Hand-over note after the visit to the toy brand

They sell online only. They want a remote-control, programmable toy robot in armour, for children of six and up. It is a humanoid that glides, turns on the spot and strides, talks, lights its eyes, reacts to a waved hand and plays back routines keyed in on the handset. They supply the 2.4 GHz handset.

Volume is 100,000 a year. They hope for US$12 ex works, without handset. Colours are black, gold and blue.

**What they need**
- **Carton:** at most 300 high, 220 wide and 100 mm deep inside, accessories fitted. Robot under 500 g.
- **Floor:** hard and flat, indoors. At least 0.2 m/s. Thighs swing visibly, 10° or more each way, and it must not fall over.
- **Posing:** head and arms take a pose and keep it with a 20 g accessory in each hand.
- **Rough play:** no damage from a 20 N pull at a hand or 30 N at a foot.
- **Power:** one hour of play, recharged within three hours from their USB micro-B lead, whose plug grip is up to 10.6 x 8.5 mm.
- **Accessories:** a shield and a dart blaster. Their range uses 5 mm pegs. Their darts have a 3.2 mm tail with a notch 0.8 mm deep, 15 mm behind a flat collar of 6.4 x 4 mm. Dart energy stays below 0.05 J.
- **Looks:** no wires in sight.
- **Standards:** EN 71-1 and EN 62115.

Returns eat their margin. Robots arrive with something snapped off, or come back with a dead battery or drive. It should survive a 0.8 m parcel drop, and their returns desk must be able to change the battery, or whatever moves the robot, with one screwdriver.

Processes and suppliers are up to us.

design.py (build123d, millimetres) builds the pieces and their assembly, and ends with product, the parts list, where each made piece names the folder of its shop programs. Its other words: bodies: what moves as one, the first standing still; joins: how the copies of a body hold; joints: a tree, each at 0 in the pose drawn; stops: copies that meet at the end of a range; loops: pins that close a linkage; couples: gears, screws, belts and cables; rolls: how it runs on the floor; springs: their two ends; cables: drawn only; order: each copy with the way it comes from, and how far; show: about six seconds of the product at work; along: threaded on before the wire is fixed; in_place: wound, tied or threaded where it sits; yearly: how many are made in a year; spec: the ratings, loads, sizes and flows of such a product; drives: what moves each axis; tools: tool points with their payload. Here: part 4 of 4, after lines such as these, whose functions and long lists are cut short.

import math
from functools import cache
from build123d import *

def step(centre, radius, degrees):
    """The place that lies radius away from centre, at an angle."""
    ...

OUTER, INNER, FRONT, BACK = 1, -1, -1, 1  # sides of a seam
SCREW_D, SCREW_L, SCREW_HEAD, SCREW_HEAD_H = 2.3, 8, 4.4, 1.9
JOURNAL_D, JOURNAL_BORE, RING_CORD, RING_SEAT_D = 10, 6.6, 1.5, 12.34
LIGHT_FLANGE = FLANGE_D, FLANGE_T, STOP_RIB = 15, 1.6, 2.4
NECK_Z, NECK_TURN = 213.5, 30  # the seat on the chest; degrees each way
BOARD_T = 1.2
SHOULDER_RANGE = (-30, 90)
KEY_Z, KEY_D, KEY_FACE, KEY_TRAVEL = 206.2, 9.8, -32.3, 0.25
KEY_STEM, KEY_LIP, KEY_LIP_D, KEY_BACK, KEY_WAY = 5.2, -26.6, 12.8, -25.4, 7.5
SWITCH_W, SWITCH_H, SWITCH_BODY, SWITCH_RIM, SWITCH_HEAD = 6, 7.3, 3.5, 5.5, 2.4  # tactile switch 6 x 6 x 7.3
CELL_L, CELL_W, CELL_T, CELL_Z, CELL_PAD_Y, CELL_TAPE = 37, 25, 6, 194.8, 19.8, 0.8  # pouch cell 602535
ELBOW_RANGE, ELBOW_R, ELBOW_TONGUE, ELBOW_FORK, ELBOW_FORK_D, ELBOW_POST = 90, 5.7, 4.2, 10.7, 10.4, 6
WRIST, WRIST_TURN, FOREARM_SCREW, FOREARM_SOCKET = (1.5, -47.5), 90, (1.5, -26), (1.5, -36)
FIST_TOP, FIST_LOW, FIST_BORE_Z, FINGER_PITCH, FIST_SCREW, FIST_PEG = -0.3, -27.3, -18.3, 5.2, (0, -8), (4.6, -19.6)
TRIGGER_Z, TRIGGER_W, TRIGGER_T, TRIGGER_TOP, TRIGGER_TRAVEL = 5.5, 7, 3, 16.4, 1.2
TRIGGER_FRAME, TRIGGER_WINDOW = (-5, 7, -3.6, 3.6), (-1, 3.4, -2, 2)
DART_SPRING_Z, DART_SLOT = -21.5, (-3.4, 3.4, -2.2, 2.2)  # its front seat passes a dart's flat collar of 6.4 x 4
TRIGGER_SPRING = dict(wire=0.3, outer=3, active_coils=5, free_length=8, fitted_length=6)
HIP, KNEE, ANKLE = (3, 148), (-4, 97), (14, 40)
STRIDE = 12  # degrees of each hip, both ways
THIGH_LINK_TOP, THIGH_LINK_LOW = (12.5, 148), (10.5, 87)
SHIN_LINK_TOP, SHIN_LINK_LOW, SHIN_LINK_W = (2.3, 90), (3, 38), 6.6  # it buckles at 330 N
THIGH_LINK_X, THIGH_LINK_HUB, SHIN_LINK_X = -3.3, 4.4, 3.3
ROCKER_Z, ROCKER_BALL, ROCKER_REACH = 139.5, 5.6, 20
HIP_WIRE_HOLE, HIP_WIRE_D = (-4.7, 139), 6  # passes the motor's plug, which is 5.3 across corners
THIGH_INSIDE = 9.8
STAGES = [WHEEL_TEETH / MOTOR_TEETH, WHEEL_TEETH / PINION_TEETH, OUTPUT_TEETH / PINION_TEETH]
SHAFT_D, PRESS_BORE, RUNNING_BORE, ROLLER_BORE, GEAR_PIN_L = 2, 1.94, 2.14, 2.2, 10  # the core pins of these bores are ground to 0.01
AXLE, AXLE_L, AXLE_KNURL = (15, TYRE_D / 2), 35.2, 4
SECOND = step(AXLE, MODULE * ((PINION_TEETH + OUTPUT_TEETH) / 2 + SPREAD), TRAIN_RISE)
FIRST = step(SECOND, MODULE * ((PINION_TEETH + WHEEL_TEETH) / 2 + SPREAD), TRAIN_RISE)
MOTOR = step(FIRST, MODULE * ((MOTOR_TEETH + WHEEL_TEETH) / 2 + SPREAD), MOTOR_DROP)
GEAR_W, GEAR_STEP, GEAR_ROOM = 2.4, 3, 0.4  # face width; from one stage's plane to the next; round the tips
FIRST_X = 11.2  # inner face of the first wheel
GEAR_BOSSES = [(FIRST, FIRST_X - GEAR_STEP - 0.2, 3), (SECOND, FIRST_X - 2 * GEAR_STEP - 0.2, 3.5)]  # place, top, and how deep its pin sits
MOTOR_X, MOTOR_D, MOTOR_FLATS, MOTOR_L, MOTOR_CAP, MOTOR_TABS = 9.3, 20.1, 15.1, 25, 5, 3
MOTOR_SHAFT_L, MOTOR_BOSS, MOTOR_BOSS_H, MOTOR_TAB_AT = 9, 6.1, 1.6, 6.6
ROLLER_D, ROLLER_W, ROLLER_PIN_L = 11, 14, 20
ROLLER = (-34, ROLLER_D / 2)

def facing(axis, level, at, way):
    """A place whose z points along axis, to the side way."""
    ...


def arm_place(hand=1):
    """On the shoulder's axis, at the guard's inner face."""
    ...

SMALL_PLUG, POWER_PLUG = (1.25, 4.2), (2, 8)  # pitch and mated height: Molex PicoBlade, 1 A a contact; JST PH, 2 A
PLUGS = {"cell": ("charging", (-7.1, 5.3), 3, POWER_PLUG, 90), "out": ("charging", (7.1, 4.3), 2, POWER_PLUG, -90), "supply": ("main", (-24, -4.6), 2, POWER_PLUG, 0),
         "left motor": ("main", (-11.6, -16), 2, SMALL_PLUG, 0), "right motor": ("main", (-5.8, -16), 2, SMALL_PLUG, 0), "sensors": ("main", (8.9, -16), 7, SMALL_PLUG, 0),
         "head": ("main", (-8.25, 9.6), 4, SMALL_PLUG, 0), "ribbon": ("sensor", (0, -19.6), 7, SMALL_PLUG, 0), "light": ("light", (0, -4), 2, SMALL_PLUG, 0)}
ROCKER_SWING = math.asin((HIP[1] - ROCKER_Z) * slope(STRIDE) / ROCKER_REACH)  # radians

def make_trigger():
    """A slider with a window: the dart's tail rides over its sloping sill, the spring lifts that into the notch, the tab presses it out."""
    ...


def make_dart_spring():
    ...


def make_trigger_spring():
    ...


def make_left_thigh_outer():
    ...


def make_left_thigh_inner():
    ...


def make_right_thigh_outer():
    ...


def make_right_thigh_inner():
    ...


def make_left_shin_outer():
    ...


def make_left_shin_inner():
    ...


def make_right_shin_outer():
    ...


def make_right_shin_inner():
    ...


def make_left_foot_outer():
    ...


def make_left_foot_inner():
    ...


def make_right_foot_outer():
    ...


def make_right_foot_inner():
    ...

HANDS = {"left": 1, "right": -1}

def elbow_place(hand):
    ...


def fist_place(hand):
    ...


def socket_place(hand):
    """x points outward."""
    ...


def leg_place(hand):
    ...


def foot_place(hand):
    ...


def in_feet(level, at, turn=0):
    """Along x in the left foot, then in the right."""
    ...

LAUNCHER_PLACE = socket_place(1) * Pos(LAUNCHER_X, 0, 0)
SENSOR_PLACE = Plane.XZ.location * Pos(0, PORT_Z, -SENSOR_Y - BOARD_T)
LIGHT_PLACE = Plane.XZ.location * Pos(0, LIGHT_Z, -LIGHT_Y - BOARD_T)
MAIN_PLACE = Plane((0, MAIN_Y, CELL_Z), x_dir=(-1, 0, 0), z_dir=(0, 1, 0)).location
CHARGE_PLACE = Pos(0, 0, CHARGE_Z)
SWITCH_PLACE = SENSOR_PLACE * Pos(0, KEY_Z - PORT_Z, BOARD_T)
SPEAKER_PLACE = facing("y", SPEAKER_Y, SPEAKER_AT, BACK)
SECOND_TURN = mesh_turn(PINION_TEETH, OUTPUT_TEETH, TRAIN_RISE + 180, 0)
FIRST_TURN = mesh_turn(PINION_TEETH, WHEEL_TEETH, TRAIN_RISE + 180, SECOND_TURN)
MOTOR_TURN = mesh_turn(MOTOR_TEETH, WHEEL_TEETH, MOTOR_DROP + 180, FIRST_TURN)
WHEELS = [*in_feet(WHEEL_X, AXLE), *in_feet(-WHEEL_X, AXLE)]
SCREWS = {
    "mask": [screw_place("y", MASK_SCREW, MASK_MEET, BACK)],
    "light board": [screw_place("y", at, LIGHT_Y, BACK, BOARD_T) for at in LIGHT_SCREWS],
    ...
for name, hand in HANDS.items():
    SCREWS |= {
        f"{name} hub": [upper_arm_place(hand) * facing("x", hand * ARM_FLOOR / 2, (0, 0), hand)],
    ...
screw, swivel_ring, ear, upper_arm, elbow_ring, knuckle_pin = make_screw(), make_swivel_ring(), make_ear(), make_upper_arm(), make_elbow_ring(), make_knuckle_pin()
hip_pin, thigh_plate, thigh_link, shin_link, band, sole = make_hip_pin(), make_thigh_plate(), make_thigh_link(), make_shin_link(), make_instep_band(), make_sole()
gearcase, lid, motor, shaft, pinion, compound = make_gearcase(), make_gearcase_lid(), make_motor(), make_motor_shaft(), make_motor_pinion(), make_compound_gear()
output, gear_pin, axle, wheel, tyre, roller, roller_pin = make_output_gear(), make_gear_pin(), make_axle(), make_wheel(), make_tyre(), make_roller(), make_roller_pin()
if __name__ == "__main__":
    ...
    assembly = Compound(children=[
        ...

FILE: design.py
        LAUNCHER_PLACE * Pos(0, 0, TRIGGER_Z) * make_trigger(),  # Trigger-1
        LAUNCHER_PLACE * Pos(0, 0, DART_SPRING_Z) * make_dart_spring(),  # Dart spring-1
        LAUNCHER_PLACE * facing("x", TRIGGER_FRAME[0], (0, TRIGGER_Z), -1) * make_trigger_spring(),  # Trigger spring-1
        leg_place(1) * make_left_thigh_outer(),  # Left thigh outer-1
        leg_place(1) * make_left_thigh_inner(),  # Left thigh inner-1
        leg_place(1) * make_left_shin_outer(),  # Left shin outer-1
        leg_place(1) * make_left_shin_inner(),  # Left shin inner-1
        foot_place(1) * make_left_foot_outer(),  # Left foot outer-1
        foot_place(1) * make_left_foot_inner(),  # Left foot inner-1
        leg_place(-1) * make_right_thigh_outer(),  # Right thigh outer-1
        leg_place(-1) * make_right_thigh_inner(),  # Right thigh inner-1
        leg_place(-1) * make_right_shin_outer(),  # Right shin outer-1
        leg_place(-1) * make_right_shin_inner(),  # Right shin inner-1
        foot_place(-1) * make_right_foot_outer(),  # Right foot outer-1
        foot_place(-1) * make_right_foot_inner(),  # Right foot inner-1
        *[leg_place(hand) * Pos(0, HIP[0], 0) * Rot(0, 0, 90 - 90 * hand) * thigh_plate for hand in HANDS.values()],  # Thigh plate
        *[leg_place(hand) * Pos(hand * THIGH_LINK_X, 0, 0) * thigh_link for hand in HANDS.values()],  # Thigh link
        *[leg_place(hand) * Pos(hand * SHIN_LINK_X, 0, 0) * shin_link for hand in HANDS.values()],  # Shin link
        *[foot_place(hand) * band for hand in HANDS.values()],  # Instep band
        *[foot_place(hand) * sole for hand in HANDS.values()],  # Sole
        *[foot_place(hand) * gearcase for hand in HANDS.values()],  # Gearcase
        *[foot_place(hand) * lid for hand in HANDS.values()],  # Gearcase lid
        *[place * motor for place in in_feet(MOTOR_X, MOTOR, 90)],  # Motor
        *[place * shaft for place in in_feet(MOTOR_X, MOTOR)],  # Motor shaft
        *[place * pinion for place in in_feet(FIRST_X - 0.1, MOTOR, MOTOR_TURN)],  # Motor pinion
        *[place * compound for place in in_feet(FIRST_X, FIRST, FIRST_TURN) + in_feet(FIRST_X - GEAR_STEP, SECOND, SECOND_TURN)],  # Compound gear
        *[place * output for place in in_feet(FIRST_X - 2 * GEAR_STEP, AXLE)],  # Output gear
        *[place * gear_pin for at, top, depth in GEAR_BOSSES for place in in_feet(top - depth, at)],  # Gear pin
        *[place * axle for place in in_feet(-AXLE_L / 2, AXLE)],  # Axle
        *[place * wheel for place in WHEELS],  # Wheel
        *[place * tyre for place in WHEELS],  # Tyre
        *[place * roller for place in in_feet(0, ROLLER)],  # Roller
        *[place * roller_pin for place in in_feet(-ROLLER_PIN_L / 2, ROLLER)],  # Roller pin
        *[place * screw for places in SCREWS.values() for place in places],  # Screw
    ])


# ======== The product

BLACK, GOLD, BLUE, NATURAL = "#30333a plastic", "#c9a055 paint", "#1f63d6 translucent plastic", "white plastic"
MOTOR_130 = "small brushed DC motor 130, 3.7 V, 13000 rpm, with suppression capacitor"
X, Y, Z = [1, 0, 0], [0, 1, 0], [0, 0, 1]


def made(material, finish, *names):
    return {name: {"folder": name.lower().replace(" ", "_"), "material": material, "finish": finish} for name in names}


def handed(*names):
    return [f"{side} {name}" for name in names for side in ("Left", "Right")]


def one(*names):
    return [f"{name}-1" for name in names]


def screws(*groups):
    owners = [group for group, places in SCREWS.items() for _ in places]
    return [f"Screw-{k}" for k, owner in enumerate(owners, 1) if owner in groups]


def point(place, *at):
    return [round(v, 3) for v in (place * Pos(*at)).position]


def heading(place, *way):
    return [round(b - a, 5) for a, b in zip(place.position, (place * Pos(*way)).position)]


def put(copies, way, travel=40, **words):
    return {"put": [copies] if isinstance(copies, str) else copies, "from": way, "travel": travel, **words}


def group(name, first, *steps):
    return {"group": name, "steps": [{"put": [first]}, *steps]}


def hinge(name, on, moves, at, axis, span=None, **words):
    return {"name": name, "type": "hinge", "on": on, "moves": moves, "at": at, "axis": axis, **({"range": list(span)} if span else {}), **words}


def arm_of(name, hand, n):
    """Bodies, joins, joints, stops and order of one arm; n counts the copies that both arms share."""
    hub, front, back, outer, inner, knuckles, palm = one(*(f"{name.title()} {piece}" for piece in ("shoulder hub", "guard front", "guard back", "forearm outer", "forearm inner", "fist outer", "fist inner")))
    arm, shoulder_ring, wrist_ring, outer_ring, inner_ring = f"Upper arm-{n}", f"Swivel ring-{1 + n}", f"Swivel ring-{3 + n}", f"Elbow ring-{n}", f"Elbow ring-{2 + n}"
    out, inward, lift = (heading(arm_place(hand), way, 0, 0) for way in (hand, -hand, -1))
    return {
        "bodies": {f"{name} upper arm": [hub, front, back, arm, shoulder_ring, outer_ring, inner_ring, *screws(f"{name} hub", f"{name} guard")],
                   f"{name} forearm": [outer, inner, *screws(f"{name} forearm"), *(LAUNCHER_COPIES if hand > 0 else ["Shield-1"])],
                   f"{name} fist": [knuckles, palm, wrist_ring, *screws(f"{name} fist")]},
        "joins": [["Launcher back-1" if hand > 0 else "Shield-1", outer, "press"]],  # a hand turns it on its peg, or moves it to another socket
        "joints": [hinge(f"{name} shoulder", "trunk", f"{name} upper arm", point(arm_place(hand)), lift, SHOULDER_RANGE, holds_by=[shoulder_ring, "Chest-1"]),
                   hinge(f"{name} elbow", f"{name} upper arm", f"{name} forearm", point(elbow_place(hand)), lift, (0, ELBOW_RANGE), holds_by=[outer_ring, outer]),
                   hinge(f"{name} wrist", f"{name} forearm", f"{name} fist", point(fist_place(hand)), heading(fist_place(hand), *Z), (-WRIST_TURN, WRIST_TURN), holds_by=[wrist_ring, outer])],
        "stops": [*({"joint": f"{name} shoulder", "at": at, "between": [hub, "Chest-1"]} for at in SHOULDER_RANGE),
                  *({"joint": f"{name} elbow", "at": at, "between": [outer, arm]} for at in (0, ELBOW_RANGE)),
                  *({"joint": f"{name} wrist", "at": at, "between": [palm, outer]} for at in (-WRIST_TURN, WRIST_TURN))],
        "order": [group(f"{name} fist", knuckles, put(palm, inward), put(screws(f"{name} fist"), inward), {"put": [wrist_ring], "in_place": "opened"}),
                  group(f"{name} shoulder", arm, put(outer_ring, out), put(inner_ring, inward), put(hub, inward), put(screws(f"{name} hub"), out),
                        {"put": [shoulder_ring], "in_place": "opened"}),
                  group(f"{name} arm", outer, put(f"@{name} shoulder", inward, 60), put(f"@{name} fist", inward), put(inner, inward), put(screws(f"{name} forearm"), inward),
                        put(front, [0, -1, 0]), put(back, Y), put(screws(f"{name} guard"), Y))]}


def leg_of(name, hand, n):
    """The same for one leg with its drive."""
    thigh, shin, foot = (one(f"{name.title()} {link} outer", f"{name.title()} {link} inner") for link in ("thigh", "shin", "foot"))
    (plate, thigh_link, shin_link, band, sole, case, lid, motor, shaft, pinion, output, axle, roller, roller_pin) = (f"{piece}-{n}" for piece in (
        "Thigh plate", "Thigh link", "Shin link", "Instep band", "Sole", "Gearcase", "Gearcase lid", "Motor", "Motor shaft", "Motor pinion", "Output gear", "Axle", "Roller", "Roller pin"))
    (first, second), pins, wheels, tyres = ([f"{piece}-{n}", f"{piece}-{n + 2}"] for piece in ("Compound gear", "Gear pin", "Wheel", "Tyre"))
    inward, foot_body = [-hand, 0, 0], f"{name} foot"

    def pivot(at, x=0.0):
        return point(leg_place(hand), hand * x, *at)

    def spindle(part, at, x):
        return hinge(f"{name} {part}", foot_body, f"{name} {part}", point(foot_place(hand), x, *at), X)

    slide, drop = ROCKER_REACH * (1 - math.cos(ROCKER_SWING)), (HIP[1] - ROCKER_Z) * (1 / math.cos(math.radians(STRIDE)) - 1)  # of the ball in its slot
    train = [("wheels", output), ("second gear", second), ("first gear", first), ("rotor", pinion)]
    return {
        "bodies": {f"{name} thigh": [*thigh, plate, *screws(f"{name} thigh")], f"{name} shin": [*shin, *screws(f"{name} shin")],
                   foot_body: [*foot, band, sole, case, lid, motor, *pins, roller_pin, *screws(f"{name} foot", f"{name} gearcase")],
                   f"{name} thigh link": [thigh_link], f"{name} shin link": [shin_link], f"{name} wheels": [axle, output, *wheels, *tyres],
                   f"{name} second gear": [second], f"{name} first gear": [first], f"{name} rotor": [shaft, pinion], f"{name} roller": [roller]},
        "joins": [[plate, thigh[0], "glue"], *([band, half, "snap"] for half in foot), [pinion, shaft, "press"], *([pin, case, "press"] for pin in pins),
                  *([f"{pin} pin-{n}", "Hip frame-1", "press"] for pin in ("Hip", "Knuckle")), *([piece, axle, "press"] for piece in (output, *wheels)),
                  *([tyre, wheel, "press"] for tyre, wheel in zip(tyres, wheels))],  # the tyres are stretched over a rib
        # The legs swing freely: the driven feet draw them into a stride, and the rocker makes the right one follow the left.
        # At rest it is the drag of the gears, through tyres and floor, that keeps a stride
        "joints": [hinge(f"{name} hip", "trunk", f"{name} thigh", pivot(HIP), X, **({"span": (-STRIDE, STRIDE), "holds_by": "load"} if hand > 0 else {})),
                   hinge(f"{name} knee", f"{name} thigh", f"{name} shin", pivot(KNEE), X), hinge(f"{name} ankle", f"{name} shin", foot_body, pivot(ANKLE), X),
                   hinge(f"{name} thigh link", "trunk", f"{name} thigh link", pivot(THIGH_LINK_TOP, THIGH_LINK_X), X),
                   hinge(f"{name} shin link", f"{name} thigh", f"{name} shin link", pivot(SHIN_LINK_TOP, SHIN_LINK_X), X),
                   spindle("wheels", AXLE, 0), spindle("second gear", SECOND, FIRST_X - GEAR_STEP), spindle("first gear", FIRST, FIRST_X),
                   spindle("rotor", MOTOR, MOTOR_X), spindle("roller", ROLLER, 0)],
        "loops": [{"between": [f"{name} thigh link", f"{name} shin"], "at": pivot(THIGH_LINK_LOW, THIGH_LINK_X), "axis": X},
                  {"between": [f"{name} shin link", foot_body], "at": pivot(SHIN_LINK_LOW, SHIN_LINK_X), "axis": X},
                  {"between": [f"{name} thigh", "rocker"], "type": "slot", "at": [hand * ROCKER_REACH, HIP[0], ROCKER_Z], "axis": X, "along": [hand * slide / math.hypot(slide, drop), 0, drop / math.hypot(slide, drop)]}],
        "couples": [{"follows": f"{name} {fast}", "drive": f"{name} {slow}", "ratio": -ratio, "between": [fast_copy, slow_copy]}
                    for (slow, slow_copy), (fast, fast_copy), ratio in zip(train, train[1:], STAGES[::-1])],
        # Rated at 0.4 A; the peak is what the bridge's limit of 0.67 A gives.
        "drives": [{"joint": f"{name} wheels", "by": [motor, shaft], "rated": 0.026, "peak": 0.05, "speed": 1200}],
        "order": [{"group": f"{name} motor", "steps": [{"put": [motor, shaft]}, put(pinion, X)]},
                  group(f"{name} axle", axle, put(output, X)),
                  *(group(f"{name} wheel {k}", wheel, {"put": [tyre], "in_place": "opened"}) for k, (wheel, tyre) in enumerate(zip(wheels, tyres), 1)),
                  group(f"{name} drive", case, put(pins, X), put(f"@{name} axle", X), put(second, X), put(f"@{name} motor", X), put(first, X), put(lid, X),
                        put(screws(f"{name} gearcase"), X), put(f"@{name} wheel 1", X), put(f"@{name} wheel 2", [-1, 0, 0]), put(sole, [0, 0, -1])),
                  group(f"{name} leg", shin[0], put(foot[0], inward), put(thigh[0], inward), put(f"@{name} drive", inward, 60), put(roller_pin, inward), put(roller, inward),
                        put(shin_link, inward), put(thigh_link, inward), put(foot[1], inward), put(thigh[1], inward), put(screws(f"{name} foot", f"{name} thigh"), inward),
                        put(shin[1], inward), put(screws(f"{name} shin"), inward), {"put": [band], "path": [[0, 0, 3.5], [0, -40, 0]]})]}


SUPPLY_D, WIRE_D, SIGNAL_D = 1, 0.8, 0.5  # over the insulation: 24 AWG from the cell, 28 AWG to the motors, 32 AWG for the rest
BOARD_PLACES = {"main": MAIN_PLACE, "sensor": SENSOR_PLACE, "charging": CHARGE_PLACE, "light": LIGHT_PLACE}


def from_plug(name, pole, body="trunk"):
    """Where a lead starts on its pad, and where it is clear of the plug; pole counts from the plug's middle."""
    board, middle, _, (pitch, height), turn = PLUGS[name]
    levels = (0, -height) if board in ("sensor", "light") else (BOARD_T, BOARD_T + height)
    return [(body, point(BOARD_PLACES[board], *step(middle, pole * pitch, turn), z)) for z in levels]


def lead(colour, *way, d=WIRE_D):
    places = [Vector(at) for _, at in way]
    ahead = [after - before for before, after in zip(places[:1] + places, places[1:] + places[-1:])]
    ahead[1], ahead[-2] = ahead[0], ahead[-1]  # straight out of each plug
    return {"d": d, "finish": f"{colour} plastic", "through": [[body, [round(v, 2) for v in at], [round(v, 3) for v in to.normalized()]] for (body, at), to in zip(way, ahead)]}


def along(body, points, shift=(0, 0, 0), place=Pos()):
    return [(body, point(place * Pos(shift), *at)) for at in points]


def motor_lead(colour, name, hand, pole):
    """Down the waist, out through the side of the pelvis, behind the knee's boss and in front of the ankle's."""
    tab = (MOTOR_X - MOTOR_L - MOTOR_TABS / 2 - 0.3, MOTOR[0], MOTOR[1] + 2 * pole * MOTOR_TAB_AT)
    waist = [(PLUGS[f"{name} motor"][1][0] * -0.8, -0.3, 176), (3 + 3.5 * hand, -2.5, 169.5), (5.6 * hand, -3.5, 162), (5.6 * hand, -4, 155), (8 * hand, -4.5, 146)]
    thigh = [(-5 * hand, -5, 138.2), (0, -7.5, 133), (0, -9.3, 127), (0, -5, 117), (0, 0.5, 106), (0, 4.2, 98)]
    return lead(colour, *from_plug(f"{name} motor", pole), *along("trunk", waist, (pole, 0, 0)), *along("trunk", [(14 * hand, HIP_WIRE_HOLE[0], 139.8)], (0, 2 * pole, 0)),
                *along(f"{name} thigh", [(-THIGH_INSIDE * hand, *HIP_WIRE_HOLE)], (0, 2 * pole, 0), leg_place(hand)), *along(f"{name} thigh", thigh, (pole, 0, 0), leg_place(hand)),
                *along(f"{name} shin", [(0, 6.4, 88.5), (-hand, 5, 78), (-6 * hand, -5, 66), (-2 * hand, -3, 53)], (pole, 0, 0), leg_place(hand)),
                *along(f"{name} foot", [(-2, -2.5, 43), (-2.5, -2.8, 34), (-8, -5, 26)], (2 * pole, 0, 0), foot_place(hand)),
                *along(f"{name} foot", [(-15, -7, 18 + 8 * pole), (tab[0], -13.5, tab[2]), (tab[0], tab[1] + 1, tab[2])], place=foot_place(hand)))


def head_lead(colour, pole, side, *end):
    """Up the hollow neck, with a bow for its turn. Both pairs share one plug: the speaker's runs behind, that of the eyes in front."""
    shift, bow = (2.4 * pole, side, 0), (PLUGS["head"][1][0] - side * SMALL_PLUG[0]) * -0.7
    return lead(colour, *from_plug("head", -side - pole), *along("trunk", [(bow, 1.2, 203), (1, 0.5, 204), (0, 0, 208)], shift), *along("head", [(0, 0, 215), (0, side, 222)], shift), *end, d=SIGNAL_D)


def cell_lead(colour, pole, d=SUPPLY_D):
    way = [(-CELL_L / 2, 14.8, CELL_Z + 5 * pole), (-CELL_L / 2 - 4.5, 12.5, CELL_Z + 5 * pole - 1), (-21, 6 - 2 * pole, 188), (-11, 5.3 - 2 * pole, 184.2)]
    return lead(colour, *along("trunk", way), *from_plug("cell", -pole)[::-1], d=d)


def supply_lead(colour, pole):
    """Its loop of 95 mm lets it be plugged in while the back stands 60 mm off, and then folds in front of the cell."""
    loop = [(4.5, 5, 185), (-4, 8, 187.5), (-12, 8.5, 190.5), (-15, 8.5, 196.5), (-10, 8.5, 202), (4, 8.5, 202.5), (17, 8.5, 201), (24, 8.5, 195.5)]
    return lead(colour, *from_plug("out", pole), *along("trunk", loop, (0, -2.4 * pole, 0)), *along("trunk", [(24 - 2 * pole, 5.5, 190.8)]), *from_plug("supply", pole)[::-1], d=SUPPLY_D)


def leads(colour, pole):
    """One of each pair."""
    tag = [("head", point(SPEAKER_PLACE, 3 * pole, 6.5, z)) for z in (-6.5, -3.1)]
    return [cell_lead(colour, 2 * pole), supply_lead(colour, pole),
            *(motor_lead(colour, name, hand, pole) for name, hand in HANDS.items()),
            head_lead(colour, pole, BACK, *tag), head_lead(colour, -pole, FRONT, *along("head", [(-2 * pole, -0.5, 228)]), *from_plug("light", -pole, "head")[::-1])]


LAUNCHER_COPIES = [*one("Launcher front", "Launcher back", "Muzzle", "Dart spring", "Trigger spring"), *screws("launcher")]
LIMBS = [limb(name, hand, n) for limb in (arm_of, leg_of) for n, (name, hand) in enumerate(HANDS.items(), 1)]


def of_limbs(word):
    return [item for limb in LIMBS for item in limb.get(word, [])]


product = {
    "name": "Remote-control toy robot",
    "yearly": 100000,
    "pieces": {
        **made("ABS", BLACK, "Belly", "Back", "Power key", "Pelvis front", "Pelvis back", "Hip frame", "Helmet front", "Helmet back", "Mask", "Upper arm", "Shield",
               "Launcher front", "Launcher back", "Muzzle", "Trigger", "Sole",
               *handed("guard front", "guard back", "forearm outer", "forearm inner", "thigh outer", "thigh inner", "shin outer", "shin inner", "foot outer", "foot inner")),
        **made("ABS", GOLD, "Chest", "Crest", "Thigh plate", "Instep band", *handed("fist outer", "fist inner")),
        **made("PC", BLUE, "Visor", "Ear"),
        **made("acetal (POM)", BLACK, "Rocker", "Thigh link", "Shin link", "Wheel", "Roller", *handed("shoulder hub")),
        **made("acetal (POM)", NATURAL, "Gearcase", "Gearcase lid", "Motor pinion", "Compound gear", "Output gear"),
        **made("TPE", "black rubber", "Tyre"),
        **made("cold-heading steel C10C", "zinc steel", "Hip pin", "Knuckle pin", "Axle"),
        **made("spring steel", "spring steel", "Dart spring", "Trigger spring"),
        **made("FR4", "green plastic", "Main board", "Charging board"),
        **made("FR4", "black plastic", "Sensor board", "Light board"),
        "Screw": {"bought": f"TAPPING {SCREW_D}x{SCREW_L}", "finish": "zinc steel"},
        "Gear pin": {"bought": f"ISO2338 {SHAFT_D}x{GEAR_PIN_L}"},
        "Roller pin": {"bought": f"ISO2338 {SHAFT_D}x{ROLLER_PIN_L}"},
        "Swivel ring": {"bought": f"ORING {JOURNAL_D}x{RING_CORD}"},
        "Elbow ring": {"bought": f"ORING {ELBOW_POST}x{RING_CORD}"},
        "Motor": {"bought": MOTOR_130, "material": "steel", "finish": "zinc steel", "grams": 16.6},
        "Motor shaft": {"bought": MOTOR_130, "material": "steel", "finish": "steel", "grams": 0.27},
        "Cell": {"bought": "rechargeable lithium pouch cell 602535, 3.7 V, 0.5 Ah, 5 C, 6 x 25 x 37, with 2 A protection board and thermistor, three leads", "material": "lithium polymer", "finish": "aluminium", "grams": 10.5},
        "Cell tape": {"bought": "double-sided foam tape 30 x 15 x 0.8", "material": "foam", "finish": "white plastic", "grams": 0.05},
        "Speaker": {"bought": "mylar micro speaker 20 x 4, 8 ohm, 0.5 W", "material": "steel", "finish": "zinc steel", "grams": 2.4},
        "Switch body": {"bought": "tactile switch 6 x 6 x 7.3, square head, 1.6 N", "material": "PA6", "finish": "black plastic", "grams": 0.25},
        "Switch plunger": {"bought": "tactile switch 6 x 6 x 7.3, square head, 1.6 N", "material": "PA6", "finish": "black plastic", "grams": 0.05}},
    "bodies": {
        "trunk": one("Chest", "Belly", "Back", "Pelvis front", "Pelvis back", "Hip frame"),
        "head": [*one("Helmet front", "Helmet back", "Crest", "Visor", "Mask", "Ear", "Light board", "Speaker", "Swivel ring"), "Ear-2", *screws("mask", "light board", "helmet")],
        "key": one("Power key", "Switch plunger"), "rocker": ["Rocker-1"], "trigger": ["Trigger-1"],
        **{body: copies for limb in LIMBS for body, copies in limb["bodies"].items()}},
    "joins": [*([*one(a, b), how] for a, b, how in (
        ("Visor", "Helmet front", "glue"), ("Crest", "Helmet front", "glue"), ("Ear", "Helmet front", "glue"), ("Speaker", "Helmet back", "glue"),
        ("Cell tape", "Back", "glue"), ("Cell", "Cell tape", "glue"), ("Switch body", "Sensor board", "solder"), ("Power key", "Switch plunger", "press"))),
        ["Ear-2", "Helmet front-1", "glue"], *of_limbs("joins")],
    "joints": [
        hinge("neck", "trunk", "head", [0, 0, NECK_Z], Z, (-NECK_TURN, NECK_TURN), holds_by=["Swivel ring-1", "Chest-1"]),
        *of_limbs("joints"),
        hinge("rocker", "trunk", "rocker", [0, HIP[0], ROCKER_Z], Z),
        # The switch's own spring returns the key.
        {"name": "power key", "type": "slide", "on": "trunk", "moves": "key", "at": point(SWITCH_PLACE, 0, 0, SWITCH_BODY), "axis": Y, "range": [0, KEY_TRAVEL]},
        {"name": "trigger", "type": "slide", "on": "left forearm", "moves": "trigger", "at": point(LAUNCHER_PLACE, 0, 0, TRIGGER_Z), "axis": heading(LAUNCHER_PLACE, -1, 0, 0), "range": [0, TRIGGER_TRAVEL]}],
    "stops": [*({"joint": "neck", "at": at, "between": one("Helmet back", "Back")} for at in (-NECK_TURN, NECK_TURN)),
              *({"joint": "left hip", "at": at, "between": ["Rocker-1", "Pelvis back-1"]} for at in (-STRIDE, STRIDE)),
              *({"joint": "trigger", "at": at, "between": ["Trigger-1", "Launcher back-1"]} for at in (0, TRIGGER_TRAVEL)),
              {"joint": "power key", "at": KEY_TRAVEL, "between": one("Switch plunger", "Switch body")}, *of_limbs("stops")],
    "loops": of_limbs("loops"),
    "couples": of_limbs("couples"),
    "drives": of_limbs("drives"),
    "rolls": {"along": [0, -1, 0], "wheels": [wheel for n, name in enumerate(HANDS, 1) for wheel in ([f"{name} wheels", f"Tyre-{n}", f"Tyre-{n + 2}"], [f"{name} roller", f"Roller-{n}"])]},
    "springs": [{"copy": "Trigger spring-1", "from": ["left forearm", point(LAUNCHER_PLACE, TRIGGER_FRAME[0] - TRIGGER_SPRING["fitted_length"], 0, TRIGGER_Z)],
                 "to": ["trigger", point(LAUNCHER_PLACE, TRIGGER_FRAME[0], 0, TRIGGER_Z)]}],
    # VBAT: 3.7 V from the cell, which gives 2 A, through a resettable fuse of 1.5 A on the charging board to the main board, on plugs of 2 A.
    # It feeds the twin bridge (a pair of leads down each leg to its motor, on plugs of 1 A), the amplifier (0.2 A, a pair up the neck
    # to the speaker) and the eye lights (15 mA, a pair up the neck). These two pairs share a plug of four poles, so that on the main board
    # only the two motors' plugs fit each other's socket, which does no harm. The bridge chops each motor's current at 0.67 A, also at a start,
    # a reversal or a stall: the rail carries 0.4 A in the mean, 1.1 A at the rated torque and 1.6 A at most, and a blocked motor takes 1 W.
    # The controller ramps each start, stop and reversal at 0.8 m/s2, half of what lifts the toes, and ends every move by its timer.
    # +3V0: 60 mA from the main board's regulator, for controller, memory and radio. By a ribbon of seven cores the controller feeds the infrared
    # emitters, the 38 kHz receiver and the microphone while it is awake, and reads the power key, which stops the motors and puts it to sleep.
    "cables": [*leads("red", 0.5), *leads("black", -0.5), cell_lead("white", 0, SIGNAL_D),
               *(lead("grey", *from_plug("sensors", -core), *along("trunk", [(-6.6, -0.6, 175.4), (-2.5, -4, 170.6)], (core * SMALL_PLUG[0], 0, 0)), *from_plug("ribbon", core)[::-1], d=SIGNAL_D)
                 for core in range(-3, 4))],
    "tools": [{"on": f"{name.title()} fist outer-1", "at": point(fist_place(hand), 0, 0, FIST_BORE_Z), "payload_kg": 0.02} for name, hand in HANDS.items()],

    # Each lead is laid in before the halves close round it; a motor's plug is passed through the inner thigh half as that goes on. Head and legs
    # are plugged into the main board while the trunk is open behind, and the supply last, on its loop, before the back is pushed home.
    "order": [
        *of_limbs("order"),
        group("helmet back", "Helmet back-1", put("Speaker-1", [0, -1, 0])),
        group("head", "Helmet front-1", put("Mask-1", [0, -1, 0]), put(screws("mask"), Y), put("Visor-1", Y), put("Light board-1", Y), put(screws("light board"), Y),
              put("@helmet back", Y), put(screws("helmet"), Y), put("Ear-1", X), put("Ear-2", [-1, 0, 0]), put("Crest-1", Z), {"put": ["Swivel ring-1"], "in_place": "opened"}),
        group("sensors", "Sensor board-1", put(one("Switch body", "Switch plunger"), [0, -1, 0]), put("Power key-1", [0, -1, 0])),
        group("back", "Back-1", put("Cell tape-1", [0, -1, 0]), put("Cell-1", [0, -1, 0]), put("Charging board-1", [0, -1, 0])),
        group("hips", "Hip frame-1", put("Knuckle pin-1", X), put("Knuckle pin-2", [-1, 0, 0]), put("Rocker-1", [0, 0, -1]), put("@left leg", X), put("@right leg", [-1, 0, 0]),
              *(put(f"{piece}-{n}", [hand, 0, 0]) for piece in ("Hip pin", "Thigh plate") for n, hand in enumerate(HANDS.values(), 1))),
        group("launcher", "Launcher back-1", put("Trigger-1", [0, -1, 0]), put(one("Muzzle", "Dart spring", "Trigger spring"), [0, -1, 0]),
              put("Launcher front-1", [0, -1, 0]), put(screws("launcher"), [0, -1, 0])),
        {"put": ["Chest-1"]}, put("Belly-1", Y), {"put": ["@sensors"], "path": [[0, KEY_WAY, -0.4], [0, 0, -0.8], [0, 40, 0]]}, put(screws("sensor board"), Y), put("Main board-1", Y), put(screws("main board"), Y),
        {"put": ["@head"], "path": [[0, FLANGE_D / 2 + 0.3, 0], [0, 0, 40]]}, put("@left arm", Y), put("@right arm", Y),
        put("Pelvis front-1", [0, -1, 0]), put("@hips", Y, 80), put("@back", Y, 60), put(screws("back"), Y), put("Pelvis back-1", Y), put(screws("pelvis"), Y),
        put("@launcher", heading(socket_place(1), *X)), put("Shield-1", heading(socket_place(-1), *X))],
    "show": [
        {"light": True, "seconds": 0.3},
        {"move": {"left shoulder": 25, "left elbow": 65, "right shoulder": 15, "right elbow": 75, "left wrist": 40, "right wrist": -40, "neck": 25}, "seconds": 1.2},
        {"move": {"left hip": STRIDE, "roll": 30}, "seconds": 0.7},
        {"move": {"left hip": -STRIDE, "roll": 70, "neck": -25}, "seconds": 1},
        {"move": {"left hip": 0, "roll": 100, "neck": 0}, "seconds": 0.7},
        {"move": {"roll": 200, "left shoulder": 80, "left elbow": 10, "left wrist": 0, "right wrist": 0}, "seconds": 1.2},
        {"move": {"trigger": TRIGGER_TRAVEL}, "seconds": 0.3},
        {"move": {"trigger": 0, "left shoulder": 0, "left elbow": 0, "right shoulder": 0, "right elbow": 0}, "seconds": 1}],
    "spec": {"grams": 375, "size": [None, 85, 265], "volts": 3.7, "watts": 1.5, "run_hours": 1},
}
